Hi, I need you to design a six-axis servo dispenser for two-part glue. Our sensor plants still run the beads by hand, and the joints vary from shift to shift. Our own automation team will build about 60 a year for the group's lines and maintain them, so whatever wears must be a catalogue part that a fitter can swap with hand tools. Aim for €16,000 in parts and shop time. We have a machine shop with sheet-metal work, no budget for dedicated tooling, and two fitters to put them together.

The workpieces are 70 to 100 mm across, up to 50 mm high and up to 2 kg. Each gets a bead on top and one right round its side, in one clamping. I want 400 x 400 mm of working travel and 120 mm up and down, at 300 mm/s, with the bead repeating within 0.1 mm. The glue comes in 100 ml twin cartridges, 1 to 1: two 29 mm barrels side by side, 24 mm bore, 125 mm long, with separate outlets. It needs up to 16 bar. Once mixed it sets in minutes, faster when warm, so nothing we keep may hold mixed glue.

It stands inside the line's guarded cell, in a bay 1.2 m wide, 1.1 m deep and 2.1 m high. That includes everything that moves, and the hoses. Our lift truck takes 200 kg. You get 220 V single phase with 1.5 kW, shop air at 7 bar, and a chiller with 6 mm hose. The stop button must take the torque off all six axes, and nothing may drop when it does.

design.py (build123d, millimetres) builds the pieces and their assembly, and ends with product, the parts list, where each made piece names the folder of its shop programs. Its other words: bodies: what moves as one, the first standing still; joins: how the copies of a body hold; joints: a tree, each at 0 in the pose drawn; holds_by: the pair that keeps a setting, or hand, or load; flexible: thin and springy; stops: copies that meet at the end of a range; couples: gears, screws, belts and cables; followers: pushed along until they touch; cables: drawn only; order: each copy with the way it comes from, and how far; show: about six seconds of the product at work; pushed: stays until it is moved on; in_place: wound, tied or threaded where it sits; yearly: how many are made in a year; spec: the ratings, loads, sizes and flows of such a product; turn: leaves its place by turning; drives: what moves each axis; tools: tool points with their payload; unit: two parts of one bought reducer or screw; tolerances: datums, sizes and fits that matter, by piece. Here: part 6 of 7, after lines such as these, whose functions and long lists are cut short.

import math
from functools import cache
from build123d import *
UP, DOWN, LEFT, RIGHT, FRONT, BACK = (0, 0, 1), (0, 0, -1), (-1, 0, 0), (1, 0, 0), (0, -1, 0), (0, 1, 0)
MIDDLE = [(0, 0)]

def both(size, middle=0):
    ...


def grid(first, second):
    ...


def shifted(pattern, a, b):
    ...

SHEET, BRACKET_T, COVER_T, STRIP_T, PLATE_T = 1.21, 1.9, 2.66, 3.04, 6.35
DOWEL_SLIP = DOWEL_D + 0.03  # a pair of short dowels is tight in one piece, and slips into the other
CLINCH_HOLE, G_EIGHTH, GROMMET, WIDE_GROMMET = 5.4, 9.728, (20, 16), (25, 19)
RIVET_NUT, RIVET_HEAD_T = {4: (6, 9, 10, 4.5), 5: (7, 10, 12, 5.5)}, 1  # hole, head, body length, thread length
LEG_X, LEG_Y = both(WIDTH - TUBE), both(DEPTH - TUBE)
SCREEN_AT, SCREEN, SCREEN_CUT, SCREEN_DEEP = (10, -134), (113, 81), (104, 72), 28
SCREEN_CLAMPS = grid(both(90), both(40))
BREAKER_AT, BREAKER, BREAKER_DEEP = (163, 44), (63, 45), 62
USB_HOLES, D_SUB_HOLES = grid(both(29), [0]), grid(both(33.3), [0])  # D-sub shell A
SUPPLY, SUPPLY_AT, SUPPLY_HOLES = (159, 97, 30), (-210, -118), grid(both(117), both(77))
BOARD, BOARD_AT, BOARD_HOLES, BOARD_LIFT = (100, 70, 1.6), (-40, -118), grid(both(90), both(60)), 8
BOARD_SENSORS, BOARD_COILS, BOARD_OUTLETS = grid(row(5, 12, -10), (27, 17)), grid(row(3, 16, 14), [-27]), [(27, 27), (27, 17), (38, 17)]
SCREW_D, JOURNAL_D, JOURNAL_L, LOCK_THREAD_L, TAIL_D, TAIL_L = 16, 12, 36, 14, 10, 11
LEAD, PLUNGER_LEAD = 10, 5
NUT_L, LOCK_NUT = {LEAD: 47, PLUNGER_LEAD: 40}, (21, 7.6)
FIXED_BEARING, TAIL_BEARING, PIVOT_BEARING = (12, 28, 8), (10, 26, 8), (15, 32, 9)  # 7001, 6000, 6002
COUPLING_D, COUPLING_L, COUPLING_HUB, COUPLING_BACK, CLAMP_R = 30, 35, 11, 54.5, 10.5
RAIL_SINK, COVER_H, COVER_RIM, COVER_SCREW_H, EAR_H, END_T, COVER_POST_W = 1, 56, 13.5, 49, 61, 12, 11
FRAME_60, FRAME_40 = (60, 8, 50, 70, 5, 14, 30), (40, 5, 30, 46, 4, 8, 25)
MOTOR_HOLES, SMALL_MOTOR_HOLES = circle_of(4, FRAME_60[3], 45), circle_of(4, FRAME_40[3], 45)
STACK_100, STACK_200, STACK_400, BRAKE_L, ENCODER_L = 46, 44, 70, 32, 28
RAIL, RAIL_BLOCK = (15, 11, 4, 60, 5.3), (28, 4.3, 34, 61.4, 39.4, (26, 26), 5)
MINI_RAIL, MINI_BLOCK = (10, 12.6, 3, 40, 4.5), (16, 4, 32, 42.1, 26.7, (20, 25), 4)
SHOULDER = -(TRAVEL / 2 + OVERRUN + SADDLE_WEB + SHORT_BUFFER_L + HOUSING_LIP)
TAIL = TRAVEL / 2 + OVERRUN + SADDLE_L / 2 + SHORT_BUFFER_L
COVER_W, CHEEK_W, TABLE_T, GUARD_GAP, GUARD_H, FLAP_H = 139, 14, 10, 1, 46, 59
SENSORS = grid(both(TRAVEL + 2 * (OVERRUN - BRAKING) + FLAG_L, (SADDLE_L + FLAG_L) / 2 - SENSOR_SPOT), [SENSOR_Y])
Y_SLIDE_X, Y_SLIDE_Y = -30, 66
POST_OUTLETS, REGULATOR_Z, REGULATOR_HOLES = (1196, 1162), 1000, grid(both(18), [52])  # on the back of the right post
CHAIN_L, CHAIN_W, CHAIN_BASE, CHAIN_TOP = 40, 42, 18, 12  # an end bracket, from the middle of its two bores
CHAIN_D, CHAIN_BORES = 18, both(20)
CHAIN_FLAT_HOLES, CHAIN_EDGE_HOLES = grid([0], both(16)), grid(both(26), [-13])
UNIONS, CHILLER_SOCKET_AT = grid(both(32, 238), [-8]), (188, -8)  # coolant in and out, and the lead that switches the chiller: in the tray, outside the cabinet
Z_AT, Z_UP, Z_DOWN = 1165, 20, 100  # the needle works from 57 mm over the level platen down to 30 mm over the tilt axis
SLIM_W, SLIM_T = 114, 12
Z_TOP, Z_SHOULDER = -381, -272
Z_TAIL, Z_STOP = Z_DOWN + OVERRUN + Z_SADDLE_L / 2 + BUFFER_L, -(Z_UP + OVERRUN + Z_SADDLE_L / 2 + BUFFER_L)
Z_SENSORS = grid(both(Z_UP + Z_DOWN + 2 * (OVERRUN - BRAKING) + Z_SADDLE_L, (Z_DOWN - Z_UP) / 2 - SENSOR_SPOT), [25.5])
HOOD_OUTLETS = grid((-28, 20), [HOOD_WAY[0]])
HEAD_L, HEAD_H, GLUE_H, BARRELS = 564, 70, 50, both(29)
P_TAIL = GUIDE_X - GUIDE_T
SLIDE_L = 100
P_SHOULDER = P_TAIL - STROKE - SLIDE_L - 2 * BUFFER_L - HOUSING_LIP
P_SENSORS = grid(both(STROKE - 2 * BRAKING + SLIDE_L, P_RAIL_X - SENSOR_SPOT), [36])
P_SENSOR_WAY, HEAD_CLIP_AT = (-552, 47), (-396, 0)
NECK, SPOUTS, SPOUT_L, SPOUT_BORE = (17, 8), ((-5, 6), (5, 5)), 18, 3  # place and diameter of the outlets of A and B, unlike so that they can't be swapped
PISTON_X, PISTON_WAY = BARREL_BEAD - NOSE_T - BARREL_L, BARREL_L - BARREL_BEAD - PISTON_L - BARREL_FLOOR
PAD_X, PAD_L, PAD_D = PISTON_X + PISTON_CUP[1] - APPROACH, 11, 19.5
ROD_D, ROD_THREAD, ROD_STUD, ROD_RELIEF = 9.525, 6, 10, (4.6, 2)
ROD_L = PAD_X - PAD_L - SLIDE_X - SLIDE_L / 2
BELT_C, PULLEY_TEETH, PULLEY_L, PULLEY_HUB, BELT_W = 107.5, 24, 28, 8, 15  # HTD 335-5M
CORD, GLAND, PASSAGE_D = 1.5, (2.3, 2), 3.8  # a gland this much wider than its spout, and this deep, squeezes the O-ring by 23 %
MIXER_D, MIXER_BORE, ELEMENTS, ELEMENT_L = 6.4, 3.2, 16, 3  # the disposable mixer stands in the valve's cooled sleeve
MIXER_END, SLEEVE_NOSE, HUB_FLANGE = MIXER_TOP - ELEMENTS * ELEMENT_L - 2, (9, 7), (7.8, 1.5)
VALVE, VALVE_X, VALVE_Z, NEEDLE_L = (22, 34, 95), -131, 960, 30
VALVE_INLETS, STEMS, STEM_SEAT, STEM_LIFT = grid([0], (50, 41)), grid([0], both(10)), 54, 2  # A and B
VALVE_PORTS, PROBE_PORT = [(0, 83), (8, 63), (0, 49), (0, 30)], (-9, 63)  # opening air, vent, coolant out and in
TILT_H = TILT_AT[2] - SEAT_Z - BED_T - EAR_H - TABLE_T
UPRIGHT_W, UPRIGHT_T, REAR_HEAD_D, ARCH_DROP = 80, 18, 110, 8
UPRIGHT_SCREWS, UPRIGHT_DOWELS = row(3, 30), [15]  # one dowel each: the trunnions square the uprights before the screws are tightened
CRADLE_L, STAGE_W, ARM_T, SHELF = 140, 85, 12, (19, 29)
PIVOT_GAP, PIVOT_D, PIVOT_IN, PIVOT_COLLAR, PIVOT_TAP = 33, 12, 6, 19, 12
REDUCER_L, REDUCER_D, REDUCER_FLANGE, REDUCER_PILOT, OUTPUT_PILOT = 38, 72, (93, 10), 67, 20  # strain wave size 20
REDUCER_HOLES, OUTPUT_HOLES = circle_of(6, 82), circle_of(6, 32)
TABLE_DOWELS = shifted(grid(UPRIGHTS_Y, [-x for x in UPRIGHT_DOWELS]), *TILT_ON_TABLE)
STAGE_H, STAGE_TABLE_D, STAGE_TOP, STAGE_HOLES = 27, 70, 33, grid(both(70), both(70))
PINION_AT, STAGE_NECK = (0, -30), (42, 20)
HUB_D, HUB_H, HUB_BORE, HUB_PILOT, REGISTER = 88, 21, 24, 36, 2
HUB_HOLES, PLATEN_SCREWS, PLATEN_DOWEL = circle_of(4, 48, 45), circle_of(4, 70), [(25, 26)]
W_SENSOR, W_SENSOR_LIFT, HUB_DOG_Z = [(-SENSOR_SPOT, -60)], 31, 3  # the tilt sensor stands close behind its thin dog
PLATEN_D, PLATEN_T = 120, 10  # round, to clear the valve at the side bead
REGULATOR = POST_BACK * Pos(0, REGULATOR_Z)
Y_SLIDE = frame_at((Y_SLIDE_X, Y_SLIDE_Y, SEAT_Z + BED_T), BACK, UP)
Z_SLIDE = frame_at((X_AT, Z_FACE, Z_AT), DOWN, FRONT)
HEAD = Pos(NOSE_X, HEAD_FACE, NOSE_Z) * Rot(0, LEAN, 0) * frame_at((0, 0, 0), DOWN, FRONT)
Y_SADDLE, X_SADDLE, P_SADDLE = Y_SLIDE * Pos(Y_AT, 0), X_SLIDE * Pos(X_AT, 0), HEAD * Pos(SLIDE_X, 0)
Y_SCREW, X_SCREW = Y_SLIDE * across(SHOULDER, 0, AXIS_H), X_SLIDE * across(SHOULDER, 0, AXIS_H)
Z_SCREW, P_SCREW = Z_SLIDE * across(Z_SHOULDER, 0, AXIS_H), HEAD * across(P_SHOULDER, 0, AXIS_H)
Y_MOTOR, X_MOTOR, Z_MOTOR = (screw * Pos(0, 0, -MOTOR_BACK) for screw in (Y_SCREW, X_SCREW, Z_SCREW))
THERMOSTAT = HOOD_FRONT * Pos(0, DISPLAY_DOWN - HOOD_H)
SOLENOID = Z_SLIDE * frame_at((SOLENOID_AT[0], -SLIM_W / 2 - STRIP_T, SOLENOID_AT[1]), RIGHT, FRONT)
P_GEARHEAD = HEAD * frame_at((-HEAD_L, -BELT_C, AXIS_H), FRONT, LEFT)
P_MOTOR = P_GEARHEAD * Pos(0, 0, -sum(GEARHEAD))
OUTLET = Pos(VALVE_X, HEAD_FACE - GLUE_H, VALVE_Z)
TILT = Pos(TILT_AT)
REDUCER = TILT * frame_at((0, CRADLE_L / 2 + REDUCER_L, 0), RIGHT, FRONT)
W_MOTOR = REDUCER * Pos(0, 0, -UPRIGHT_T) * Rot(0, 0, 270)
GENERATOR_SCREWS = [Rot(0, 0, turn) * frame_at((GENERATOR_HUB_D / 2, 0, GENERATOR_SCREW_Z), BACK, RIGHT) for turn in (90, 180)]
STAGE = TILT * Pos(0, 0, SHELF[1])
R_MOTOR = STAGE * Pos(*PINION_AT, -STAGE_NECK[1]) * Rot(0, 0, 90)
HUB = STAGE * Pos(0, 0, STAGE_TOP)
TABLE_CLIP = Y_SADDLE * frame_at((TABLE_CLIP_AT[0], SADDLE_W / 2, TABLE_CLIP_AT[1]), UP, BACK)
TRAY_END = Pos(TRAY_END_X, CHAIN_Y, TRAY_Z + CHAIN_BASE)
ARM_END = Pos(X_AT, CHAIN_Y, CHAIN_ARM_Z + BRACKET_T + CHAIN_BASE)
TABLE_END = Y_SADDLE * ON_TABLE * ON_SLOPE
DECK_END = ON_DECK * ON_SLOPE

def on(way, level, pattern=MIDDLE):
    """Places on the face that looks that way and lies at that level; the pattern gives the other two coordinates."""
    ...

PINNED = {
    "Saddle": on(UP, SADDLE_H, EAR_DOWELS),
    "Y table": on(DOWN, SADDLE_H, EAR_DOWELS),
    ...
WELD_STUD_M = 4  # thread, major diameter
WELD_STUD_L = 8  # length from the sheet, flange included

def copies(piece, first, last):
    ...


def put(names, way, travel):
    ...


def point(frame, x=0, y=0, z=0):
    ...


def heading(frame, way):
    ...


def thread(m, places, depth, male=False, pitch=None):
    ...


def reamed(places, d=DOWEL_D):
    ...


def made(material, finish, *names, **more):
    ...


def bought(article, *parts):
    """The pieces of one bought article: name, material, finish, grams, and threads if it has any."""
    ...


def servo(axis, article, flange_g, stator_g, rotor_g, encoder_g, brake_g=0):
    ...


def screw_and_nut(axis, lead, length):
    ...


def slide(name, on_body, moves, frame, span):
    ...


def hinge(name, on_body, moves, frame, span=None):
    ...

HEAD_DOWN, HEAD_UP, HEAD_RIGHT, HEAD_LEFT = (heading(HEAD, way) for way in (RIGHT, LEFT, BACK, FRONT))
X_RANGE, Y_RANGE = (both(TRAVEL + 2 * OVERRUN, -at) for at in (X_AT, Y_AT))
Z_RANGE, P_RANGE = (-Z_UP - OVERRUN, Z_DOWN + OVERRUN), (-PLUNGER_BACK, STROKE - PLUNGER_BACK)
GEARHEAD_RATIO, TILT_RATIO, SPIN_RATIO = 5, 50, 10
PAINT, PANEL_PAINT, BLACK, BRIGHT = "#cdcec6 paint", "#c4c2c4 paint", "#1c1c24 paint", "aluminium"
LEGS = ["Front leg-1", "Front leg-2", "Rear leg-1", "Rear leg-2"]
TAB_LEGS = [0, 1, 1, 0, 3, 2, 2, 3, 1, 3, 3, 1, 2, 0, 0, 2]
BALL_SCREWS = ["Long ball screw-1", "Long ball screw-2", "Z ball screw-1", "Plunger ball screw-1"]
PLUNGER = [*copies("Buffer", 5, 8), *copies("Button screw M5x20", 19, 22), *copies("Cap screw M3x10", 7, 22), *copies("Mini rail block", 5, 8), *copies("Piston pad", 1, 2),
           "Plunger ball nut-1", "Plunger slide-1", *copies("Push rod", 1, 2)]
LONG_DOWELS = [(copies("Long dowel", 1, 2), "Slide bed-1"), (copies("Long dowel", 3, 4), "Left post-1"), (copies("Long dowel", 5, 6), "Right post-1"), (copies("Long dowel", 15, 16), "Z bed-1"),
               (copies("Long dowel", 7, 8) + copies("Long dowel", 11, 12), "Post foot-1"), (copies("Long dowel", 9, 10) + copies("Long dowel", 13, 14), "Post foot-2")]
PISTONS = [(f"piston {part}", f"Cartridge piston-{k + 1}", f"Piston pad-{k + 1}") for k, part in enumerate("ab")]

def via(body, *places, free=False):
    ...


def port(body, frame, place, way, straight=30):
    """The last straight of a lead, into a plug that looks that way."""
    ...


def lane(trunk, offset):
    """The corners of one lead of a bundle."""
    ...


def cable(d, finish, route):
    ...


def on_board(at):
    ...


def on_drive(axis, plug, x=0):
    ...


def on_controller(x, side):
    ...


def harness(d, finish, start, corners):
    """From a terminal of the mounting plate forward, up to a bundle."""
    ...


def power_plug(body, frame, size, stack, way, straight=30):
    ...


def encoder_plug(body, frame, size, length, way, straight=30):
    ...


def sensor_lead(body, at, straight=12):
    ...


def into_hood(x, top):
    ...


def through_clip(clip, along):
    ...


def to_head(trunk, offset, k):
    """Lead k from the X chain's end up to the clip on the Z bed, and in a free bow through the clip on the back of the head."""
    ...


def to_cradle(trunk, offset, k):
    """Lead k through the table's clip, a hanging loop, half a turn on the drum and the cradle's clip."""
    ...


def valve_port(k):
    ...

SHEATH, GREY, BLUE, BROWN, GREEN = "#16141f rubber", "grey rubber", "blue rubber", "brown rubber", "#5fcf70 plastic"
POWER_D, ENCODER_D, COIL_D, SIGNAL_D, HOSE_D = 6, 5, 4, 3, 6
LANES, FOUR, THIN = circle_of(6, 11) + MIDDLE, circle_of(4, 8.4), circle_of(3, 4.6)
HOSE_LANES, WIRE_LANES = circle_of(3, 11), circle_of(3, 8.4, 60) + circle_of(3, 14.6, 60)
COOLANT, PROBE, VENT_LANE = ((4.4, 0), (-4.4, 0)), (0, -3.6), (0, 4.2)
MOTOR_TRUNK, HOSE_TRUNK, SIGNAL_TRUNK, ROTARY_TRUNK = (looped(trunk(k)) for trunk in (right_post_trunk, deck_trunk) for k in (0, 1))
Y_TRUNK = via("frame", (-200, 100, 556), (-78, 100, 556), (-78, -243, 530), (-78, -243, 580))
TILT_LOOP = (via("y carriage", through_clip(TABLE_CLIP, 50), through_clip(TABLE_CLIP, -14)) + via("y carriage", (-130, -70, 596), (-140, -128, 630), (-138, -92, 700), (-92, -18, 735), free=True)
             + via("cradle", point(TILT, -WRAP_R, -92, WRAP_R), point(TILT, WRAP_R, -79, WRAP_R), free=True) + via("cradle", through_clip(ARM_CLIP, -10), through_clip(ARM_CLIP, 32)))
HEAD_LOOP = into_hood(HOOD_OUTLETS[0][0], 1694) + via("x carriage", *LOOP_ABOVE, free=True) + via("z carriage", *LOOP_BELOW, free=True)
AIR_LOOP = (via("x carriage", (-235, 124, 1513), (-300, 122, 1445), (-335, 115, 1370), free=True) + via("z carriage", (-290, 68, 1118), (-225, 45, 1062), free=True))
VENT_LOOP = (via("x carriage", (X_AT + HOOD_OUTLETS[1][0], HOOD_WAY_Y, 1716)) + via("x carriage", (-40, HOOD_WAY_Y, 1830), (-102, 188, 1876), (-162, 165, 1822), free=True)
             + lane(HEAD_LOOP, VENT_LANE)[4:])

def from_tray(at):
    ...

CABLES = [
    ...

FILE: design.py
    harness(ENCODER_D, SHEATH, on_drive("y", "encoder", -2), lane(Y_TRUNK, FOUR[2]) + encoder_plug("frame", Y_MOTOR, FRAME_60, STACK_200, UP, 72)),
    *[harness(SIGNAL_D, SHEATH, on_board(BOARD_SENSORS[2 + k]), via("frame", (0, 128 + 5 * k, 548), (Y_SLIDE_X - y, 128 + 5 * k, 548), (Y_SLIDE_X - y, Y_SLIDE_Y + x - 30, 548)) + sensor_lead("frame", Y_SLIDE * Pos(x, y), 13))
      for k, (x, y) in enumerate(SENSORS)],
    # tilt and spin: all leads stay outside the platen's sweep; half a turn of tilt takes 120 mm out of the hanging loop, or adds it; a braided sleeve guards the loop
    harness(POWER_D, SHEATH, on_drive("tilt", "motor", 4), lane(ROTARY_TRUNK, FOUR[0]) + via("y carriage", (-140, 93, 708), (-132, 175, 708), (-104, 245, 728)) + power_plug("y carriage", W_MOTOR, FRAME_60, STACK_200, RIGHT, 31)),
    harness(ENCODER_D, SHEATH, on_drive("tilt", "encoder", -2), lane(ROTARY_TRUNK, FOUR[1]) + via("y carriage", (-146, 93, 704), (-139, 175, 704), (-110, 299, 726)) + encoder_plug("y carriage", W_MOTOR, FRAME_60, STACK_200 + BRAKE_L, RIGHT, 33)),
    harness(COIL_D, SHEATH, on_board(BOARD_COILS[0]), lane(SIGNAL_TRUNK, THIN[0]) + via("y carriage", (-142, 66, 699), (-133, 175, 699), (-107, 271, 721)) + port("y carriage", W_MOTOR, (FRAME_60[0] / 2, 0, -69), RIGHT, 49)),
    harness(SIGNAL_D, SHEATH, on_board(BOARD_SENSORS[4]), lane(SIGNAL_TRUNK, THIN[1]) + via("y carriage", (-140, 63, 692), (-126, 172, 692), (-80, 175, 730)) + sensor_lead("y carriage", REDUCER * Pos(*W_SENSOR[0], W_SENSOR_LIFT))),
    harness(ENCODER_D, SHEATH, on_drive("spin", "motor", 4), to_cradle(ROTARY_TRUNK, FOUR[2], 0) + via("cradle", point(TILT, 26, -31, -81)) + power_plug("cradle", R_MOTOR, FRAME_40, STACK_100, FRONT, 32)),
    harness(ENCODER_D, SHEATH, on_drive("spin", "encoder", -2), to_cradle(ROTARY_TRUNK, FOUR[3], 1) + encoder_plug("cradle", R_MOTOR, FRAME_40, STACK_100 + BRAKE_L, FRONT, 20)),
    harness(SIGNAL_D, SHEATH, on_board(BOARD_SENSORS[5]), to_cradle(SIGNAL_TRUNK, THIN[2], 2) + via("cradle", point(TILT, -15, -56, -55), point(TILT, -47, -50, 0)) + port("cradle", STAGE, (-13, -50, 16), LEFT, 34)),
    cable(14, SHEATH, via("y carriage", through_clip(TABLE_CLIP, -6)) + TILT_LOOP[1:6] + via("y carriage", point(TILT, -46, -93, -20))),
    # Z, plunger, solenoid and temperature controller
    harness(POWER_D, SHEATH, on_drive("z", "motor", 4), lane(MOTOR_TRUNK, LANES[0]) + into_hood(36, 1540)[:1] + power_plug("x carriage", Z_MOTOR, FRAME_60, STACK_400, FRONT, 50)),
    harness(ENCODER_D, SHEATH, on_drive("z", "encoder", -2), lane(MOTOR_TRUNK, LANES[1]) + into_hood(28, 1570) + encoder_plug("x carriage", Z_MOTOR, FRAME_60, STACK_400 + BRAKE_L, FRONT, 42)),
    harness(COIL_D, SHEATH, on_board(BOARD_COILS[1]), lane(MOTOR_TRUNK, LANES[2]) + into_hood(10, 1540)[:1] + port("x carriage", Z_MOTOR, (10, -FRAME_60[0] / 2, -94), FRONT, 22)),
    harness(COIL_D, SHEATH, on_board(BOARD_COILS[2]), lane(MOTOR_TRUNK, LANES[5]) + via("x carriage", (-100, 240, 1400)) + port("x carriage", SOLENOID, (69, -40, 11), FRONT, 25)),
    harness(COIL_D, SHEATH, on_board(BOARD_OUTLETS[0]), lane(MOTOR_TRUNK, LANES[6]) + into_hood(0, 1540)[:1] + port("x carriage", THERMOSTAT, (0, 0, 60), UP, 30)),
    harness(POWER_D, SHEATH, on_drive("plunger", "motor", 4), to_head(MOTOR_TRUNK, LANES[3], 0) + power_plug("z carriage", P_MOTOR, FRAME_60, STACK_400, FRONT, 44)),
    harness(ENCODER_D, SHEATH, on_drive("plunger", "encoder", -2), to_head(MOTOR_TRUNK, LANES[4], 1) + encoder_plug("z carriage", P_MOTOR, FRAME_60, STACK_400, FRONT, 28)),
    *[harness(SIGNAL_D, SHEATH, on_board(BOARD_SENSORS[6 + k]), lane(HOSE_TRUNK, WIRE_LANES[k]) + via("x carriage", (12, 190, 1345), (5, 143 + 12 * k, 1345), (4, 143 + 12 * k, Z_AT - x + 55)) + sensor_lead("x carriage", Z_SLIDE * at))
      for k, ((x, _), at) in enumerate(zip(Z_SENSORS, on(BACK, SLIM_W / 2 + STRIP_T, Z_SENSORS)))],
    *[harness(SIGNAL_D, SHEATH, on_board(BOARD_SENSORS[8 + k]), to_head(HOSE_TRUNK, WIRE_LANES[2 + k], 2 + k)
              + via("z carriage", *[point(HEAD, *p) for p in ((-450, 4 * k - 30, -24), (P_SENSOR_WAY[0], y, -28), (P_SENSOR_WAY[0], y, 8), *inside)]) + sensor_lead("z carriage", HEAD * at, 16))
      for k, (at, y, inside) in enumerate(zip(on(FRONT, SLIM_W / 2, P_SENSORS), both(-3.4, P_SENSOR_WAY[1]), ([], [(P_SENSOR_WAY[0], 46, 48), (-490, 52, 48), (-340, 52, 48)])))],
    # Shop air plugs into the regulator, and the shop's chiller into the two unions and the socket, by which the temperature controller switches it to keep the mixer cool
    cable(HOSE_D, SHEATH, port("frame", REGULATOR, (15, 20, 36), BACK, POST_OUTLETS[1] - REGULATOR_Z - 20)[::-1] + lane(HOSE_TRUNK, HOSE_LANES[0])[6:]
          + via("x carriage", (-100, 250, 1460)) + port("x carriage", SOLENOID, (0, -36.5, 11), FRONT, 40)),
    cable(HOSE_D, SHEATH, port("x carriage", SOLENOID, (-6, 32.5, 29), UP, 25)[::-1] + AIR_LOOP + valve_port(0)),
    *[cable(HOSE_D, GREEN, from_tray(UNIONS[k]) + lane(HOSE_TRUNK, HOSE_LANES[1 + k])[7:] + lane(HEAD_LOOP, COOLANT[k]) + valve_port(2 + k)) for k in (0, 1)],
    cable(SIGNAL_D, SHEATH, from_tray(CHILLER_SOCKET_AT) + lane(HOSE_TRUNK, WIRE_LANES[4])[7:] + into_hood(-12, 1540)[:1] + port("x carriage", THERMOSTAT, (-12, 0, 60), UP, 30)),
    harness(SIGNAL_D, SHEATH, on_controller(40, -1), lane(HOSE_TRUNK, MIDDLE[0])[:5] + via("frame", (LEG_X[1], 330, POST_OUTLETS[1])) + port("frame", REGULATOR, (-16, 40, 7), BACK, 50)),
    cable(COIL_D, SHEATH, port("x carriage", THERMOSTAT, (HOOD_OUTLETS[0][0], 5, 60), UP, 27)[::-1] + lane(HEAD_LOOP, PROBE)[2:] + port("z carriage", OUTLET, (-VALVE[0] / 2 - 10, *PROBE_PORT), LEFT, 30)),
    cable(HOSE_D, "#d4d8ec plastic", VENT_LOOP + valve_port(1)),
    *[cable(CHAIN_D, SHEATH, via("frame", point(TRAY_END, -CHAIN_L / 2, y)) + trunk[8:12] + via("x carriage", point(ARM_END, -CHAIN_L / 2, y))) for trunk, y in zip((MOTOR_TRUNK, HOSE_TRUNK), CHAIN_BORES)],
    *[cable(CHAIN_D, SHEATH, via("frame", point(DECK_END, -CHAIN_L / 2, y)) + trunk[4:8] + via("y carriage", point(TABLE_END, -CHAIN_L / 2, -y))) for trunk, y in zip((SIGNAL_TRUNK, ROTARY_TRUNK), CHAIN_BORES)],
]


product = {
    "name": "Six-axis servo AB glue dispensing robot",
    "yearly": 60,
    "pieces": {
        **made("mild steel S235", PAINT, "Front leg", "Rear leg", "Cross sill", "Side sill", "Cross bearer", "Side bearer", "Foot plate", "Panel tab", "Floor bracket", "Deck", "Y cover", "X cover"),
        **made("steel DC01", PANEL_PAINT, "Front panel", "Rear panel", "Side panel"),
        **made("steel DC01", PAINT, "Y guard left", "Y guard right", "Left post cover", "Right post cover", "X motor box", "X motor box back",
               "Chain tray", "Chain arm", "Z hood", "Z hood lid", "Head cover", "Belt box"),
        **made("steel DC01", "#34363c paint", "Button plate", "Y chain bracket"),
        **made("galvanised steel DX51D", "zinc steel", "Cabinet floor", "Sensor flag"),
        **made("stainless steel 304", "stainless steel", "Press plate", "Pivot pin", "Bearing spacer"),
        **made("aluminium 5052-H32", BRIGHT, "Mounting plate", "Beam shroud", "Z cover", "Z side left", "Z side right", "Head side"),
        **made("aluminium 6061-T6", BRIGHT, "Bearing housing", "Motor mount", "Cover post", "End plate", "Saddle", "Y table", "X plate", "Post foot", "Left post", "Right post", "Beam tube",
               "Z end plate", "Z stop", "Z saddle", "Head adapter", "Head bed", "Plunger housing", "Bearing cap", "Guide plate", "Rod yoke", "Clamp bar", "Cartridge cradle",
               "Press pad", "Nose plate", "Manifold", "Cable drum", "Head top plate", "Front upright", "Rear upright", "Front arm", "Rear arm", "Cradle shelf", "Platen hub", "Platen"),
        **made("aluminium 6061-T6", "black anodised aluminium", "Slide bed", "Z bed", "Hood base"),
        **made("aluminium 6061-T6", BRIGHT, "Plunger slide", threads=thread(ROD_THREAD, on(RIGHT, SLIDE_L / 2, grid(BARRELS, [GLUE_H])), 12)),
        **made("stainless steel 304", "stainless steel", "Push rod", threads=thread(ROD_THREAD, on(DOWN, -ROD_STUD) + on(UP, ROD_L + ROD_STUD), ROD_STUD - ROD_RELIEF[1], True)),
        **made("aluminium 6061-T6", BRIGHT, "Piston pad", threads=thread(ROD_THREAD, on(UP, PAD_L), PAD_L)),
        **made("FR4", "green plastic", "Interface board"),
        # Screws in drives and on moving links, the set screws, the push rods and the fans' nuts go in with medium thread lock
        **{f"Cap screw M{m}x{length}": {"bought": f"ISO4762 M{m}x{length}", "finish": "blackened steel"} for m, length in [(3, 10), (3, 12), (3, 20), (3, 25), (4, 12), (4, 16), (4, 20), (4, 25), (4, 30), (4, 50), (5, 10), (5, 12), (5, 16), (5, 20), (5, 30), (5, 70), (6, 16), (6, 20), (6, 35), (8, 16), (8, 20)]},
        **{f"Button screw M{m}x{length}": {"bought": f"ISO7380 M{m}x{length}", "finish": "blackened steel"} for m, length in [(3, 6), (3, 8), (3, 10), (4, 6), (4, 8), (4, 10), (4, 12), (5, 8), (5, 20)]},
        "Set screw M5x6": {"bought": "ISO4026 M5x6"},
        "Countersunk screw M3x8": {"bought": "ISO10642 M3x8"},
        "Inlet nut": {"bought": "ISO4032 M3"},
        "Fan nut": {"bought": "ISO4032 M4"},
        "Clip washer": {"bought": "ISO7089 M4"},
        **bought("large washer ISO 7093, M5, 5.3 x 15 x 1.2", ("Deck washer", "steel", "zinc steel", 1.4)),
        "Foot nut": {"bought": "ISO4035 M16"},
        "Earth nut": {"bought": "ISO4032 M4"},
        "Contact washer": {"bought": "ISO7089 M6"},
        "Dowel": {"bought": "ISO2338 4x12"},
        "Long dowel": {"bought": "ISO2338 4x20"},
        "Clinch nut": {"bought": "CLINCH M4"},
        "O ring": {"bought": "ORING 4x1.5", "material": "rubber FKM"},
        **{f"Spout seal {part}": {"bought": f"ORING {d}x{CORD}", "material": "rubber FKM"} for part, (_, d) in zip("AB", SPOUTS)},
        **bought("bearing lock nut GUK M12 x 1, slotted, with nylon insert", ("Lock nut", "steel", "zinc steel", 11, thread(JOURNAL_D, on(UP, 0), LOCK_NUT[1], False, 1))),
        **{f"{use} bearing {part} ring": {"bought": f"BEARING {size}"} for use, size in (("Tail", 6000), ("Pivot", 6002)) for part in ("inner", "outer")},
        **bought("angular contact ball bearing 7001, 12 x 28 x 8, sealed, for pairing", ("Fixed bearing inner ring", "bearing steel", "ground steel", 7), ("Fixed bearing outer ring", "bearing steel", "ground steel", 14)),
        "Circlip": {"bought": "external circlip DIN 471 10 x 1", "material": "spring steel", "finish": "blackened steel", "grams": 0.4, "flexible": True},
        "Belt": {"bought": "timing belt HTD 5M, 15 wide, endless, 335 long, 67 teeth", "material": "rubber", "finish": "black rubber", "grams": 17, "flexible": True},
        **bought("profile rail and carriage 15, standard, 536 long, 11.4 kN", ("Rail", "bearing steel", "ground steel", 777),
                 ("Rail block", "bearing steel", "ground steel", 180, thread(4, on(UP, RAIL_BLOCK[0], grid(*map(both, RAIL_BLOCK[5]))), RAIL_BLOCK[6]))),
        **bought("profile rail and carriage miniature 15, standard, 240 long, 4.61 kN", ("Mini rail", "bearing steel", "ground steel", 254),
                 ("Mini rail block", "bearing steel", "ground steel", 59, thread(3, on(UP, MINI_BLOCK[0], grid(*map(both, MINI_BLOCK[5]))), MINI_BLOCK[6]))),
        **screw_and_nut("Long", LEAD, TAIL - SHOULDER),
        **screw_and_nut("Z", LEAD, Z_TAIL - Z_SHOULDER),
        **screw_and_nut("Plunger", PLUNGER_LEAD, P_TAIL - P_SHOULDER),
        **servo("Slide", "AC servo motor 200 W, 220 V, 0.64 N m, 3000 rpm, 60 flange, 17 bit encoder", 130, 480, 220, 70),
        **servo("Z", "AC servo motor 400 W, 220 V, 1.27 N m, 3000 rpm, 60 flange, 17 bit encoder, brake 1.3 N m", 130, 760, 380, 70, 360),
        **servo("Plunger", "AC servo motor 400 W, 220 V, 1.27 N m, 3000 rpm, 60 flange, 17 bit encoder, keyed", 130, 760, 330, 70),
        **servo("Tilt", "AC servo motor 200 W, 220 V, 0.64 N m, 3000 rpm, 60 flange, 17 bit absolute encoder, multi-turn without backup, brake 1.3 N m, keyed", 130, 480, 270, 70, 360),
        **servo("Spin", "AC servo motor 100 W, 220 V, 0.32 N m, 3000 rpm, 40 flange, 17 bit encoder, brake 0.3 N m, keyed", 45, 270, 120, 45, 200),
        **bought("jaw coupling 30 x 35, clamping hubs 10 and 14, backlash-free, 7.5 N m", ("Coupling spider", "TPU", "red plastic", 4),
                 *[(f"Coupling {use} hub", "aluminium", BRIGHT, 22, thread(3, on(BACK, -0.5, [(CLAMP_R, side * (COUPLING_L - COUPLING_HUB) / 2)]), 8)) for use, side in (("screw", 1), ("motor", -1))]),
        **bought("rubber buffer 15 x 15, stud M4", ("Buffer", "rubber", "black rubber", 6, thread(4, on(UP, 0), 6, True))),
        **bought("rubber buffer 15 x 10, stud M4", ("Short buffer", "rubber", "black rubber", 5, thread(4, on(UP, 0), 6, True))),
        **bought("planetary gearbox 60, 5 to 1, 28 N m", ("Gearhead housing", "aluminium", BLACK, 220, thread(5, on(UP, 0, MOTOR_HOLES), 12)), ("Gearhead ring", "steel", "#b9ae8c paint", 220),
                 ("Gearhead adapter", "aluminium", BLACK, 260, thread(5, on(DOWN, 0, MOTOR_HOLES), 12)), ("Gearhead carrier", "steel", "bright steel", 280), ("Gearhead sun", "steel", "bright steel", 80)),

        **{name: {"bought": f"timing pulley HTD 5M, 24 teeth, 15 mm belt, bore {d}", "material": "aluminium", "finish": BRIGHT, "grams": 55, "threads": thread(5, on(BACK, 13.5, [(0, PULLEY_HUB / 2)]), 13.5 - d / 2)}
           for name, d in (("Gearhead pulley", 14), ("Screw pulley", TAIL_D))},
        **bought("flanged plain bush 3/8 x 1/2 inch, plastic", ("Rod bush", "pa6", "grey plastic", 1)),
        **bought("strain wave reducer, gearhead unit 20, 50 to 1, 25 N m, with crossed roller bearing", ("Circular spline", "steel", "bright steel", 560),
                 ("Flexspline", "steel", "bright steel", 300, thread(5, on(UP, REDUCER_L, OUTPUT_HOLES), 10)), ("Wave generator", "steel", "bright steel", 120, thread(5, GENERATOR_SCREWS, 6))),
        **bought("hollow rotary stage reducer 85, 10 to 1, 18 N m, with crossed roller bearing and home sensor", ("Stage home sensor", "pbt", "#7a7060 plastic", 20),
                 ("Stage housing", "aluminium", BLACK, 620, thread(4, on(DOWN, -STAGE_NECK[1], shifted(SMALL_MOTOR_HOLES, *PINION_AT)), 10)),
                 ("Stage table", "steel", "bright steel", 430, thread(4, on(UP, STAGE_TOP, HUB_HOLES), 8.5)), ("Stage pinion", "steel", "bright steel", 30)),
        **bought("inductive proximity sensor 8 x 25, all metals, 4 mm, NPN, 24 V", ("Sensor", "pbt", "#7a7060 plastic", 12)),
        **bought("twin cartridge 100 ml, 1 to 1, wall 2.5, separate keyed outlets, lip-sealed pistons, filled", ("Cartridge", "pbt", "black plastic", 185), ("Cartridge piston", "HDPE", "white plastic", 2)),
        **bought(f"disposable static mixer, bore {MIXER_BORE}, {ELEMENTS} elements, bell mouth and Luer tip", ("Static mixer", "PP", "white plastic", 1.5)),
        **bought("two-component needle dispensing valve, air opened, spring closed, with cooled mixer sleeve",
                 ("Valve body", "aluminium", "stainless steel", 210, thread(5, on(LEFT, -VALVE[0] / 2, [*VALVE_PORTS, PROBE_PORT]), 5) + thread(SLEEVE_NOSE[0], on(UP, 0), SLEEVE_NOSE[1], True, 0.75)),
                 ("Valve stem", "stainless steel", "stainless steel", 10)),
        **bought("disposable dispensing needle 18 gauge, half inch, Luer hub", ("Needle", "stainless steel", "stainless steel", 2)),
        **bought("knurled mixer retaining nut M9 x 0.75", ("Mixer nut", "stainless steel", "stainless steel", 4, thread(SLEEVE_NOSE[0], on(UP, -1.5), 7.5, False, 0.75))),
        **bought("screw-in NTC temperature probe M5, with lead", ("Temperature probe", "stainless steel", "stainless steel", 4, thread(5, on(UP, 0), 4, True))),
        **bought("push-in pneumatic fitting M5, 6 mm tube, straight, 10 bar", ("Push fitting", "brass", "nickel", 11, thread(5, on(UP, 0), 4, True))),
        **bought("compact brass elbow, G1/8 to 6 mm push-in", ("Push elbow", "brass", "nickel", 14, thread(G_EIGHTH, on(UP, 0), 6, True, 0.907))),
        **bought("compact brass fitting, G1/8 to 6 mm push-in", ("Inlet fitting", "brass", "nickel", 12, thread(G_EIGHTH, on(UP, 0), 6, True, 0.907))),
        **bought("push-in bulkhead union, 6 mm tube, M14 x 1", ("Bulkhead union", "brass", "nickel", 20, thread(14, on(DOWN, 0), 16, True, 1))),
        **bought("sealed panel socket, 2 poles, 24 V 2 A, M14 x 1", ("Chiller socket", "brass", "nickel", 14, thread(14, on(DOWN, 0), 13, True, 1))),
        **bought("panel nut M14 x 1", ("Union nut", "brass", "nickel", 3, thread(14, on(DOWN, 0), 4, False, 1))),
        **bought("pneumatic solenoid valve 3/2, G1/8, 24 V DC 3 W, closed at rest", ("Solenoid coil", "pa6 over copper", "black plastic", 80),
                 ("Solenoid body", "aluminium", BRIGHT, 120, thread(G_EIGHTH, on(BACK, 17.5, [(-6, 11)]) + on(FRONT, -17.5, [(0, 11)]), 8, False, 0.907))),
        **bought("air filter regulator with gauge and pressure switch, 6 mm tube, 7 bar", ("Air regulator", "aluminium", "grey plastic", 260)),
        **bought("levelling foot M16, base 80, rubber pad, 800 kg", ("Levelling foot", "steel", "chrome", 380, thread(16, on(UP, 125), 75, True)), ("Foot pad", "rubber", "black rubber", 45)),
        **bought("cable chain 42 x 30, radius 50, pitch 30: end bracket with strain relief and 8 links, half a chain", ("Chain end", "pa6", "black plastic", 110,
                 thread(4, on(FRONT, -CHAIN_W / 2, CHAIN_EDGE_HOLES) + on(DOWN, -CHAIN_BASE, CHAIN_FLAT_HOLES), 8))),
        **bought("cable bush for a 30 mm hole", ("Deck bush", "pa6", "black plastic", 5)),
        **bought("cable bush for a 10 mm hole", ("Lead bush", "pa6", "black plastic", 0.5)),
        **bought("rubber grommet for a 20 mm hole", ("Grommet", "rubber", "black rubber", 2)),
        **bought("rubber grommet for a 25 mm hole, 3 mm wall", ("Frame grommet", "rubber", "black rubber", 3)),
        **bought("rubber grommet for a 25 mm hole, 1.2 mm sheet", ("Post grommet", "rubber", "black rubber", 3)),
        "Cable clip": {"bought": "nylon P-clip 12 mm, 10 wide, M4, black", "material": "pa6", "finish": "black plastic", "grams": 0.95, "flexible": True},
        **bought("earth bar, brass, 14 ways", ("Earth bar", "brass", "brass", 100)),
        **bought("IEC appliance inlet C14, 10 A, screwed, 6.3 mm tabs", ("Mains inlet", "pa6", "black plastic", 12)),
        **{f"Rivet nut M{m}": {"bought": f"blind rivet nut M{m}, flat head, sheet 0.5-3, steel", "material": "steel", "finish": "zinc steel", "grams": 0.4 * m, "threads": thread(m, on(DOWN, -length), threaded)}
           for m, (_, _, length, threaded) in RIVET_NUT.items()},
        **bought("AC servo drive 220 V, to 400 W, 2.8 A, 9 A peak, with two-channel safe torque off, dynamic brake and brake output", ("Servo drive", "PC-ABS V0", "dark grey plastic", 800)),
        **bought("six-axis motion controller for dispensing, 24 V 10 W", ("Motion controller", "steel", "black paint", 600)),
        **bought("mains filter 250 V 10 A", ("Mains filter", "steel", "nickel", 190)),
        **bought("enclosed power supply 24 V 150 W, 6.5 A, 159 x 97 x 30", ("Power supply", "aluminium", BRIGHT, 480, thread(3, on(DOWN, 0, SUPPLY_HOLES), 5))),
        **bought("slotted wire duct 30 x 40", ("Wire duct", "PVC", "grey plastic", 130)),
        **bought("DIN rail 35 x 7.5, 170 long", ("DIN rail", "steel", "zinc steel", 58)),
        **bought("DIN rail 35 x 7.5, 100 long", ("Breaker rail", "steel", "zinc steel", 34)),
        **bought("terminal blocks 2.5 mm2, 12 poles, 24 A, rail clip", ("Terminal blocks", "PA6 V0", "grey plastic", 100)),
        **bought("safety relay, two channels, 2 instant and 2 delayed safety contacts, set to 0.3 s, and 1 signal contact, monitored reset, 24 V, rail clip", ("Safety relay", "PA6 V0", "yellow plastic", 180)),
        **bought("contactor 12 A with mirror contact, coil 24 V DC, rail clip", ("Contactor", "PA6 V0", "white plastic", 480)),
        **bought("residual-current circuit breaker, 2 poles, C10, 30 mA, rail clip", ("Circuit breaker", "PA6 V0", "white plastic", 320), ("Breaker lever", "PA6 V0", "#1c22a8 plastic", 4)),
        **bought("touch screen 4.3 inch, 24 V 5 W", ("Touch screen", "ABS", "#1e1e30 plastic", 230, thread(3, on(UP, SCREEN_DEEP, SCREEN_CLAMPS), 6)), ("Touch screen glass", "PC", "#1c1c58 plastic", 10)),
        **bought("panel clamp for the touch screen", ("Screen clamp", "steel", "zinc steel", 30)),
        **bought("panel temperature controller 82 x 45, 24 V, NTC input, relay output", ("Thermostat", "ABS", "#34344a plastic", 110), ("Thermostat display", "PC", "#1414f0 plastic", 1)),
        **bought("retaining clip for the temperature controller", ("Thermostat clip", "acetal (POM)", "white plastic", 8)),
        **bought("teach pendant with keypad and LCD, 24 V 2 W", ("Pendant back", "ABS", "#d9780f plastic", 150), ("Pendant front", "ABS", "#74767f plastic", 230),
                 ("Pendant keys", "PC", "#dcdcec plastic", 10), ("Pendant display", "PC", "#8d97b0 plastic", 30)),
        **bought("D-sub 15 plug with hood", ("Pendant plug", "ABS", "#e08a10 plastic", 22)),
        **{name: {"bought": article, "material": "PA6 V0", "finish": "black plastic", "grams": 14, "threads": thread(3, on(DOWN, 0, holes), 6)} for name, article, holes in (
            ("USB socket", "USB A panel socket with brass inserts", USB_HOLES), ("Pendant socket", "D-sub 15 panel socket with brass inserts", D_SUB_HOLES))},
        **bought("axial fan 120 x 120 x 25, 24 V 4 W, 135 m3/h", ("Fan", "pbt", "black plastic", 170)),
        **bought("panel push button 16 mm, momentary, 3 A", ("Push button", "stainless steel", "stainless steel", 16, thread(16, on(UP, 0), 14, True, 1))),
        **bought("panel push button 16 mm, momentary, 3 A, lit green 24 V", ("Start button", "stainless steel", "#4fe08a plastic", 16, thread(16, on(UP, 0), 14, True, 1))),
        **bought("panel nut M16 x 1", ("Button nut", "brass", "nickel", 3, thread(16, on(DOWN, 0), 3, False, 1))),
        **bought("signal lamp with buzzer 22 mm, red, LED 24 V", ("Alarm lamp", "PC", "#8a1020 plastic", 18, thread(22, on(UP, 0), 14, True, 1.5))),
        **bought("emergency stop button 22 mm, 32 mm head, twist release", ("Emergency stop body", "pa6", "#e0a818 plastic", 14, thread(22, on(UP, 0), 13, True, 1.5)), ("Emergency stop head", "pa6", "red plastic", 9)),
        **bought("contact block 2 NC for the emergency stop, with clip", ("Emergency stop contacts", "pa6", "grey plastic", 28)),
        **bought("panel nut M22 x 1.5", ("Fixing nut", "pa6", "grey plastic", 2, thread(22, on(DOWN, 0), 5, False, 1.5))),
        **bought("hexagon standoff M3 x 8, male and female", ("Standoff", "brass", "brass", 2, thread(3, on(UP, 0), 6, True) + thread(3, on(UP, BOARD_LIFT), 6))),
        **bought(f"hexagon standoff M3 x {W_SENSOR_LIFT}, male and female", ("Sensor standoff", "steel", "zinc steel", 6, thread(3, on(UP, 0), 6, True) + thread(3, on(UP, W_SENSOR_LIFT), 6))),
        **bought("hexagon standoff M4 x 60", ("Long standoff", "steel", "zinc steel", 18, thread(4, on(DOWN, 1) + on(UP, BREAKER_DEEP - 1), 10))),
        **bought("weld stud M4 x 8, ISO 13918 PT, steel 4.8, copper plated", ("Weld stud", "mild steel S235", "copper plated steel", 0.73, thread(WELD_STUD_M, on(UP, WELD_STUD_L), WELD_STUD_L - 2, True))),
        **bought("laminated peel shim 23 x 28 x 0.5", ("Bearing shim", "stainless steel", "stainless steel", 0.8)),
        **bought("pin ISO 8745, 4 x 28, grooved at one end", ("Home dog", "steel", "blackened steel", 2.7)),
        **bought("toothed lock washer DIN 6797 A, M4", ("Toothed washer", "spring steel", "zinc steel", 0.1)),
        **bought("nylon tie 3.6 x 100, trimmed", ("Cable tie", "pa6", "black plastic", 0.3)),
        **bought("ring terminal M4, 2.5 mm2", ("Earth lug", "copper", "tin", 2)),
    },
    "bodies": {
        "frame": ["Deck-1"],
        "y carriage": [*copies("Button screw M3x6", 5, 6), "Button screw M3x8-6", "Button screw M4x10-2", *copies("Button screw M4x8", 37, 40), *copies("Button screw M5x20", 7, 10),
            "Cable clip-2", *copies("Cap screw M4x16", 19, 34), *copies("Cap screw M5x16", 13, 22), *copies("Cap screw M5x20", 1, 6), *copies("Cap screw M5x30", 5, 8), "Chain end-2",
            "Circular spline-1", "Clip washer-2", *copies("Dowel", 5, 6), *copies("Dowel", 3, 4), "Front upright-1", "Long ball nut-1", "Pivot bearing outer ring-1",
            *copies("Rail block", 1, 4), "Rear upright-1", "Saddle-1", "Sensor-3", "Sensor flag-1", "Sensor standoff-1", *copies("Short buffer", 1, 4), "Tilt motor brake-1",
            "Tilt motor encoder-1", "Tilt motor flange-1", "Tilt motor stator-1", "Y chain bracket-2", "Y table-1"],
        "y screw": ["Bearing spacer-1", *copies("Cap screw M3x10", 1, 2), "Circlip-1", "Coupling motor hub-1", "Coupling screw hub-1", "Coupling spider-1",
            *copies("Fixed bearing inner ring", 1, 2), "Lock nut-1", "Long ball screw-1", "Slide motor rotor-1", "Tail bearing inner ring-1"],
        "cradle": ["Button screw M4x10-1", "Cable clip-1", "Cable drum-1", *copies("Cap screw M4x12", 2, 5), "Cap screw M4x12-1", *copies("Cap screw M5x12", 1, 4),
            *copies("Cap screw M5x20", 7, 12), *copies("Cap screw M5x30", 1, 4), "Cap screw M6x16-9", "Clip washer-1", "Cradle shelf-1", "Flexspline-1", "Front arm-1", "Home dog-1",
            "Pivot bearing inner ring-1", "Pivot pin-1", "Rear arm-1", "Spin motor brake-1", "Spin motor encoder-1", "Spin motor flange-1", "Spin motor stator-1", "Stage home sensor-1", "Stage housing-1"],
        "tilt rotor": [*copies("Set screw M5x6", 1, 2), "Tilt motor rotor-1", "Wave generator-1"],
        "platen": [*copies("Cap screw M4x20", 1, 4), *copies("Cap screw M5x12", 5, 8), "Dowel-7", "Home dog-2", "Platen-1", "Platen hub-1", "Stage table-1"],
        "spin rotor": ["Spin motor rotor-1", "Stage pinion-1"],
        "x carriage": ["Bearing housing-3", "Bearing shim-3", *copies("Button screw M3x6", 7, 12), *copies("Button screw M3x8", 9, 13), *copies("Button screw M4x10", 7, 16),
            *copies("Button screw M4x8", 72, 73), *copies("Button screw M5x20", 11, 14), *copies("Cable tie", 1, 2), *copies("Cap screw M3x12", 1, 12),
            *copies("Cap screw M3x25", 1, 2), *copies("Cap screw M4x16", 53, 68), *copies("Cap screw M4x25", 9, 12), *copies("Cap screw M5x16", 33, 48),
            *copies("Cap screw M5x30", 9, 12), *copies("Cap screw M6x16", 18, 21), "Chain arm-1", "Chain end-4", *copies("Contact washer", 7, 8), *copies("Cover post", 3, 4),
            *copies("Dowel", 12, 13), *copies("Dowel", 10, 11), *copies("Earth lug", 8, 9), *copies("Earth nut", 7, 8), *copies("Fixed bearing outer ring", 5, 6),
            *copies("Grommet", 1, 2), "Hood base-1", "Inlet fitting-1", "Long ball nut-2", *copies("Long dowel", 15, 16), *copies("Mini rail", 1, 2), "Motor mount-3", "Push elbow-1",
            *copies("Rail block", 5, 8), "Saddle-2", *copies("Sensor", 6, 7), "Sensor flag-2", *copies("Short buffer", 5, 8), "Solenoid body-1", "Solenoid coil-1",
            "Tail bearing outer ring-3", "Thermostat-1", "Thermostat clip-1", "Thermostat display-1", *copies("Toothed washer", 8, 9), *copies("Weld stud", 7, 8),
            "X plate-1", "Z bed-1", "Z cover-1", "Z end plate-1", "Z hood-1", "Z hood lid-1", "Z motor brake-1", "Z motor encoder-1", "Z motor flange-1", "Z motor stator-1",
            "Z side left-1", "Z side right-1", "Z stop-1", "Cable clip-4", "Clip washer-4", "Button screw M4x10-46"],
        "x screw": ["Bearing spacer-2", *copies("Cap screw M3x10", 3, 4), "Circlip-2", "Coupling motor hub-2", "Coupling screw hub-2", "Coupling spider-2",
            *copies("Fixed bearing inner ring", 3, 4), "Lock nut-2", "Long ball screw-2", "Slide motor rotor-2", "Tail bearing inner ring-2"],
        "z carriage": ["Bearing cap-1", "Plunger housing-1", "Bearing shim-4", "Belt-1", "Belt box-1", *copies("Buffer", 1, 4), *copies("Button screw M3x8", 14, 15),
            *copies("Button screw M4x10", 36, 37), *copies("Button screw M4x10", 17, 33), *copies("Button screw M4x10", 34, 35), *copies("Button screw M4x6", 3, 6),
            *copies("Button screw M4x8", 74, 76), *copies("Button screw M5x20", 15, 18), *copies("Button screw M5x20", 23, 26), "Cable clip-3", *copies("Cable tie", 3, 4),
            *copies("Cap screw M3x12", 13, 24), *copies("Cap screw M3x20", 1, 16), *copies("Cap screw M4x16", 73, 74), *copies("Cap screw M4x16", 69, 72),
            *copies("Cap screw M4x30", 1, 2), *copies("Cap screw M4x50", 1, 2), *copies("Cap screw M5x12", 9, 12), *copies("Cap screw M5x16", 49, 63),
            *copies("Cap screw M5x70", 1, 8), *copies("Cap screw M6x16", 22, 25), *copies("Cap screw M6x20", 1, 2), "Cartridge-1", "Cartridge cradle-1", "Clamp bar-1",
            *copies("Clinch nut", 3, 4), "Clip washer-3", *copies("Dowel", 16, 23), *copies("Dowel", 14, 15), *copies("Fixed bearing outer ring", 7, 8), "Gearhead adapter-1",
            "Gearhead housing-1", "Gearhead ring-1", "Guide plate-1", "Head adapter-1", "Head bed-1", "Head cover-1", *copies("Head side", 1, 2), "Head top plate-1", "Lead bush-1",
            "Manifold-1", *copies("Mini rail", 3, 4), *copies("Mini rail block", 1, 4), "Mixer nut-1", "Needle-1", "Nose plate-1", *copies("O ring", 1, 2), "Plunger motor encoder-1",
            "Plunger motor flange-1", "Plunger motor stator-1", "Press pad-1", "Press plate-1", *copies("Push fitting", 1, 4), *copies("Rod bush", 1, 2), "Rod yoke-1",
            *copies("Sensor", 8, 9), "Spout seal A-1", "Spout seal B-1", "Static mixer-1", "Tail bearing outer ring-4", "Temperature probe-1", "Valve body-1", "Z ball nut-1",
            "Z saddle-1"],
        "z screw": ["Bearing spacer-3", *copies("Cap screw M3x10", 5, 6), "Circlip-3", "Coupling motor hub-3", "Coupling screw hub-3", "Coupling spider-3",
            *copies("Fixed bearing inner ring", 5, 6), "Lock nut-3", "Tail bearing inner ring-3", "Z ball screw-1", "Z motor rotor-1"],
        "plunger": PLUNGER,
        "plunger screw": ["Bearing spacer-4", "Circlip-4", *copies("Fixed bearing inner ring", 7, 8), "Lock nut-4", "Plunger ball screw-1", "Screw pulley-1", "Set screw M5x6-4",
            "Tail bearing inner ring-4"],
        "plunger pulley": ["Gearhead carrier-1", "Gearhead pulley-1", "Set screw M5x6-3"],
        "plunger rotor": ["Gearhead sun-1", "Plunger motor rotor-1"],
        "valve stem": ["Valve stem-1"],
        **{name: [piston] for name, piston, _ in PISTONS},
    },
    "joins": [
        # MIG welds of the frame, TIG seams of the two boxes, studs by capacitor discharge
        *[[f"Cross {rail}-{k // 2 + 1}", leg, "weld"] for rail in ("sill", "bearer") for k, leg in enumerate(LEGS)],
        *[[f"Side {rail}-{k % 2 + 1}", leg, "weld"] for rail in ("sill", "bearer") for k, leg in enumerate(LEGS)],
        *[[f"Foot plate-{k + 1}", f"Cross sill-{k % 2 + 1}", "weld"] for k in range(4)], ["Foot plate-1", "Side sill-1", "weld"], ["Foot plate-3", "Side sill-2", "weld"],
        *[[f"Panel tab-{k + 1}", LEGS[leg], "weld"] for k, leg in enumerate(TAB_LEGS)],
        ["X motor box back-1", "X motor box-1", "weld"], ["Z hood lid-1", "Z hood-1", "weld"],
        *[[f"Weld stud-{k + 1}", sheet, "weld"] for k, sheet in enumerate(["Side sill-2", "Cabinet floor-1", "Chain tray-1", "Left post cover-1", "Right post cover-1", "X motor box back-1", "Chain arm-1", "Z hood lid-1",
                                                                           "Side panel-1", "Side panel-2", "Rear panel-1"] + 3 * ["Front panel-1"])],
        *[[f"Rivet nut M4-{k + 1}", f"Cross sill-{k % 2 + 1}", "crimp"] for k in range(6)],
        *[[f"Rivet nut M5-{k + 1}", f"Rear leg-{k // 3 + 1}", "crimp"] for k in range(6)],
        *[[f"Rivet nut M5-{k + 7}", f"Side sill-{k // 4 + 1}", "crimp"] for k in range(8)],
        *[[f"Clinch nut-{k + 1}", sheet, "press"] for k, sheet in enumerate(2 * ["Right post cover-1"] + 2 * ["Head cover-1"])],
        *[[f"Coupling screw hub-{k + 1}", screw, "clamp"] for k, screw in enumerate(BALL_SCREWS[:3])],
        *[[f"Coupling motor hub-{k + 1}", rotor, "clamp"] for k, rotor in enumerate(("Slide motor rotor-1", "Slide motor rotor-2", "Z motor rotor-1"))],
        ["Pivot bearing inner ring-1", "Pivot pin-1", "press"],
        # The dogs' grooves, the oversize of dowels (m6) and rod bushes, and the cable bushes' ribs give the grip; all are drawn at the size of their holes
        ["Home dog-1", "Rear arm-1", "press"], ["Home dog-2", "Platen hub-1", "press"],
        *[[pin, holder, "press"] for pins, holder in LONG_DOWELS for pin in pins],
        *[[bush, "Rod yoke-1", "press"] for bush in copies("Rod bush", 1, 2)],
        *[[bush, "Deck-1", "press"] for bush in copies("Deck bush", 1, 2)], ["Lead bush-1", "Head bed-1", "press"],
        # The plugs are pushed in and held by their own thumb screws
        ["Pendant plug-1", "Pendant front-1", "press"], ["Pendant plug-2", "Pendant socket-1", "press"],
        *[[unit, "DIN rail-1", "clamp"] for unit in ("Terminal blocks-1", "Safety relay-1", "Contactor-1")], ["Circuit breaker-1", "Breaker rail-1", "clamp"],
        ["Thermostat clip-1", "Thermostat-1", "clamp"], ["Emergency stop contacts-1", "Emergency stop body-1", "clamp"],
        ["Pendant back-1", "Deck-1", "rests"],
    ],
    "joints": [
        slide("x", "frame", "x carriage", X_SADDLE, X_RANGE),
        slide("z", "x carriage", "z carriage", Z_SLIDE, Z_RANGE),
        slide("plunger", "z carriage", "plunger", P_SADDLE, P_RANGE),
        slide("y", "frame", "y carriage", Y_SADDLE, Y_RANGE),
        hinge("tilt", "y carriage", "cradle", REDUCER * Pos(0, 0, REDUCER_L), (-180, 180)),
        hinge("spin", "cradle", "platen", HUB, (-180, 180)),
        hinge("x screw", "frame", "x screw", X_SCREW),
        hinge("y screw", "frame", "y screw", Y_SCREW),
        hinge("z screw", "x carriage", "z screw", Z_SCREW),
        hinge("plunger screw", "z carriage", "plunger screw", P_SCREW),
        hinge("plunger pulley", "z carriage", "plunger pulley", P_GEARHEAD),
        hinge("plunger rotor", "z carriage", "plunger rotor", P_MOTOR),
        hinge("tilt rotor", "y carriage", "tilt rotor", W_MOTOR),
        hinge("spin rotor", "cradle", "spin rotor", R_MOTOR),
        # Control air lifts the stem, and the valve's own spring shuts it
        {"name": "valve", "type": "slide", "on": "z carriage", "moves": "valve stem", "at": point(OUTLET, z=80), "axis": UP, "range": (0, STEM_LIFT), "holds_by": "load"},
        # The pads push the cartridge's pistons on against the glue, and leave them there when they draw back
        *[{"name": name, "type": "slide", "on": "z carriage", "moves": name, "at": point(HEAD, PISTON_X, y, GLUE_H), "axis": HEAD_DOWN, "range": (0, PISTON_WAY), "holds_by": "load"}
          for (name, _, _), y in zip(PISTONS, BARRELS)],
    ],
    "stops": [
        {"joint": "x", "at": X_RANGE[0], "between": ["Short buffer-5", "Bearing housing-2"]}, {"joint": "x", "at": X_RANGE[1], "between": ["Short buffer-7", "End plate-2"]},
        {"joint": "y", "at": Y_RANGE[0], "between": ["Short buffer-1", "Bearing housing-1"]}, {"joint": "y", "at": Y_RANGE[1], "between": ["Short buffer-3", "End plate-1"]},
        {"joint": "z", "at": Z_RANGE[0], "between": ["Buffer-1", "Z stop-1"]}, {"joint": "z", "at": Z_RANGE[1], "between": ["Buffer-3", "Z end plate-1"]},
        {"joint": "plunger", "at": P_RANGE[0], "between": ["Buffer-5", "Plunger housing-1"]}, {"joint": "plunger", "at": P_RANGE[1], "between": ["Buffer-7", "Guide plate-1"]},
        *[{"joint": "valve", "at": lift, "between": ["Valve stem-1", "Valve body-1"]} for lift in (0, STEM_LIFT)],
        *[{"joint": name, "at": way, "between": [piston, "Cartridge-1"]} for name, piston, _ in PISTONS for way in (0, PISTON_WAY)],
    ],
    "followers": [{"joint": name, "between": [piston, pad], "pushed": True} for name, piston, pad in PISTONS],
    "couples": [
        {"follows": "x screw", "drive": "x", "ratio": -360 / LEAD, "between": ["Long ball screw-2", "Long ball nut-2"], "unit": True},
        {"follows": "y screw", "drive": "y", "ratio": -360 / LEAD, "between": ["Long ball screw-1", "Long ball nut-1"], "unit": True},
        {"follows": "z screw", "drive": "z", "ratio": -360 / LEAD, "between": ["Z ball screw-1", "Z ball nut-1"], "unit": True},
        {"follows": "plunger screw", "drive": "plunger", "ratio": -360 / PLUNGER_LEAD, "between": ["Plunger ball screw-1", "Plunger ball nut-1"], "unit": True},
        {"follows": "plunger pulley", "drive": "plunger screw", "between": ["Gearhead pulley-1", "Screw pulley-1"], "belt": "Belt-1"},
        {"follows": "plunger rotor", "drive": "plunger pulley", "ratio": GEARHEAD_RATIO, "between": ["Gearhead sun-1", "Gearhead carrier-1"], "unit": True},
        {"follows": "tilt rotor", "drive": "tilt", "ratio": -TILT_RATIO, "between": ["Wave generator-1", "Flexspline-1"], "unit": True},
        {"follows": "spin rotor", "drive": "spin", "ratio": -SPIN_RATIO, "between": ["Stage pinion-1", "Stage table-1"], "unit": True},
    ],
    "drives": [
        {"joint": "x", "by": ["Slide motor stator-2", "Slide motor rotor-2"], "rated": 360, "peak": 1000, "speed": 300},
        {"joint": "y", "by": ["Slide motor stator-1", "Slide motor rotor-1"], "rated": 360, "peak": 1000, "speed": 300},
        {"joint": "z", "by": ["Z motor stator-1", "Z motor rotor-1"], "rated": 715, "peak": 2000, "speed": 300, "brake": True},
        # The drive's torque limit, set to 22 % and 29 % of the motor's rating, keeps the cartridge under 17 and 22 bar, 9 and 12 MPa in its walls;
        # the regulator's pressure switch stops the plunger when the valve has no air
        {"joint": "plunger", "by": ["Plunger motor stator-1", "Plunger motor rotor-1"], "rated": 1500, "peak": 2000, "speed": 50},
        {"joint": "tilt", "by": ["Tilt motor stator-1", "Tilt motor rotor-1"], "rated": 22, "peak": 56, "speed": 180, "brake": True},
        {"joint": "spin", "by": ["Spin motor stator-1", "Spin motor rotor-1"], "rated": 2.9, "peak": 8.5, "speed": 360, "brake": True},
    ],
    "tools": [{"on": "Needle-1", "at": point(OUTLET, z=-NEEDLE_L), "payload_kg": 0}, {"on": "Platen-1", "at": point(HUB, z=HUB_H + PLATEN_T), "payload_kg": 2}],
    "tolerances": {
        **{name: {"general": "ISO 2768-mK", "features": reamed(PINNED[name])} for name in ("Saddle", "Head bed", "Manifold")},
        **{name: {"general": "ISO 2768-mK", "features": reamed(PINNED[name], DOWEL_SLIP)} for name in ("X plate", "Head adapter", "Nose plate")},
        "Y table": {"general": "ISO 2768-mK", "features": reamed(PINNED["Y table"], DOWEL_SLIP) + reamed(on(UP, EAR_H + TABLE_T, TABLE_DOWELS))},
        # The two tilt bearings lie in line: each bore is held to the foot of its upright, and to the top of its arm
        **{name: {"general": "ISO 2768-mK", "datums": [[-15, -TILT_H, z]], "features": reamed(on(FRONT, -TILT_H, grid(UPRIGHT_DOWELS, [z]))) + [{"at": [0, 0, z / 4], "d": d, "size": "H7", "position": 0.04}]}
           for name, z, d in zip(("Rear upright", "Front upright"), both(UPRIGHT_T), (REDUCER_PILOT, PIVOT_BEARING[1]))},
        **{name: {"general": "ISO 2768-mK", "datums": [[0, SHELF[0], ARM_T / 2]], "features": [{"at": [0, 0, ARM_T - 3], "d": d, "size": "H7", "position": 0.04}]}
           for name, d in (("Rear arm", OUTPUT_PILOT), ("Front arm", PIVOT_D))},
        "together": [["Slide bed", "Deck"], ["Post foot", "Deck"], ["Z bed", "X plate"], *[[post, other] for post in ("Left post", "Right post") for other in ("Slide bed", "Post foot")]],
    },
    "cables": CABLES,
    "order": [
        put(copies("Front leg", 1, 2), UP, 60),
        put(copies("Rear leg", 1, 2), UP, 60),
        put(copies("Cross sill", 1, 2), DOWN, 50),
        put(copies("Side sill", 1, 2), DOWN, 50),
        put(copies("Foot plate", 1, 4), DOWN, 40),
        put(copies("Cross bearer", 1, 2), UP, 40),
        put(copies("Side bearer", 1, 2), UP, 40),
        put(copies("Panel tab", 1, 4), FRONT, 20),
        put(copies("Panel tab", 5, 8), BACK, 20),
        put(copies("Panel tab", 9, 12), RIGHT, 20),
        put(copies("Panel tab", 13, 16), LEFT, 20),
        put(["Weld stud-1"], UP, 20),
        put(copies("Rivet nut M4", 1, 6), UP, 20),
        put(copies("Rivet nut M5", 1, 6), FRONT, 20),
        put(copies("Rivet nut M5", 7, 10), LEFT, 20),
        put(copies("Rivet nut M5", 11, 14), RIGHT, 20),
        put(copies("Frame grommet", 1, 3), DOWN, 15),
        {"group": "feet", "steps": [
            put([*copies("Levelling foot", 1, 4), *copies("Foot pad", 1, 4)], UP, 60),
            put(copies("Foot nut", 1, 4), UP, 45),]},
        put(["@feet"], DOWN, 40),
        {"group": "floor", "steps": [
            put(["Cabinet floor-1"], UP, 20),
            put(["Weld stud-2"], UP, 12),
            put(["Contact washer-1"], UP, 12),
            put(["Earth lug-1"], UP, 12),
            put(["Toothed washer-1"], UP, 12),
            put(["Earth nut-1"], UP, 12),]},
        {"put": ["@floor"], "path": [[0, 0, 60], [0, -720, 0]]},
        put(copies("Button screw M4x12", 1, 6), UP, 24),
        put(["Contact washer-2"], UP, 20),
        put(["Earth lug-2"], UP, 20),
        put(["Toothed washer-2"], UP, 20),
        put(["Earth nut-2"], UP, 20),
        put(["Deck-1"], UP, 40),
        {"put": copies("Deck washer", 1, 6), "path": [[0, 0, -60], [0, -720, 0]]},
        {"put": copies("Deck washer", 7, 12), "path": [[0, 0, -60], [720, 0, 0]]},
        {"put": copies("Cap screw M5x10", 1, 6), "path": [[0, 0, -60], [0, -720, 0]]},
        {"put": copies("Cap screw M5x10", 7, 12), "path": [[0, 0, -60], [720, 0, 0]]},
        put(["Earth lug-3"], DOWN, 20),
        put(["Toothed washer-3"], DOWN, 20),
        {"put": ["Button screw M4x8-1"], "path": [[0, 0, -80], [160, 0, 0]]},
        put(copies("Deck bush", 1, 2), UP, 30),
        {"group": "deck chain end", "steps": [
            put(["Y chain bracket-1"], UP, 20),
            put(["Chain end-1"], UP, 30),
            put(copies("Button screw M4x8", 2, 3), heading(DECK_END, FRONT), 20),]},
        put(["@deck chain end"], UP, 40),
        put(copies("Button screw M4x8", 4, 5), UP, 20),
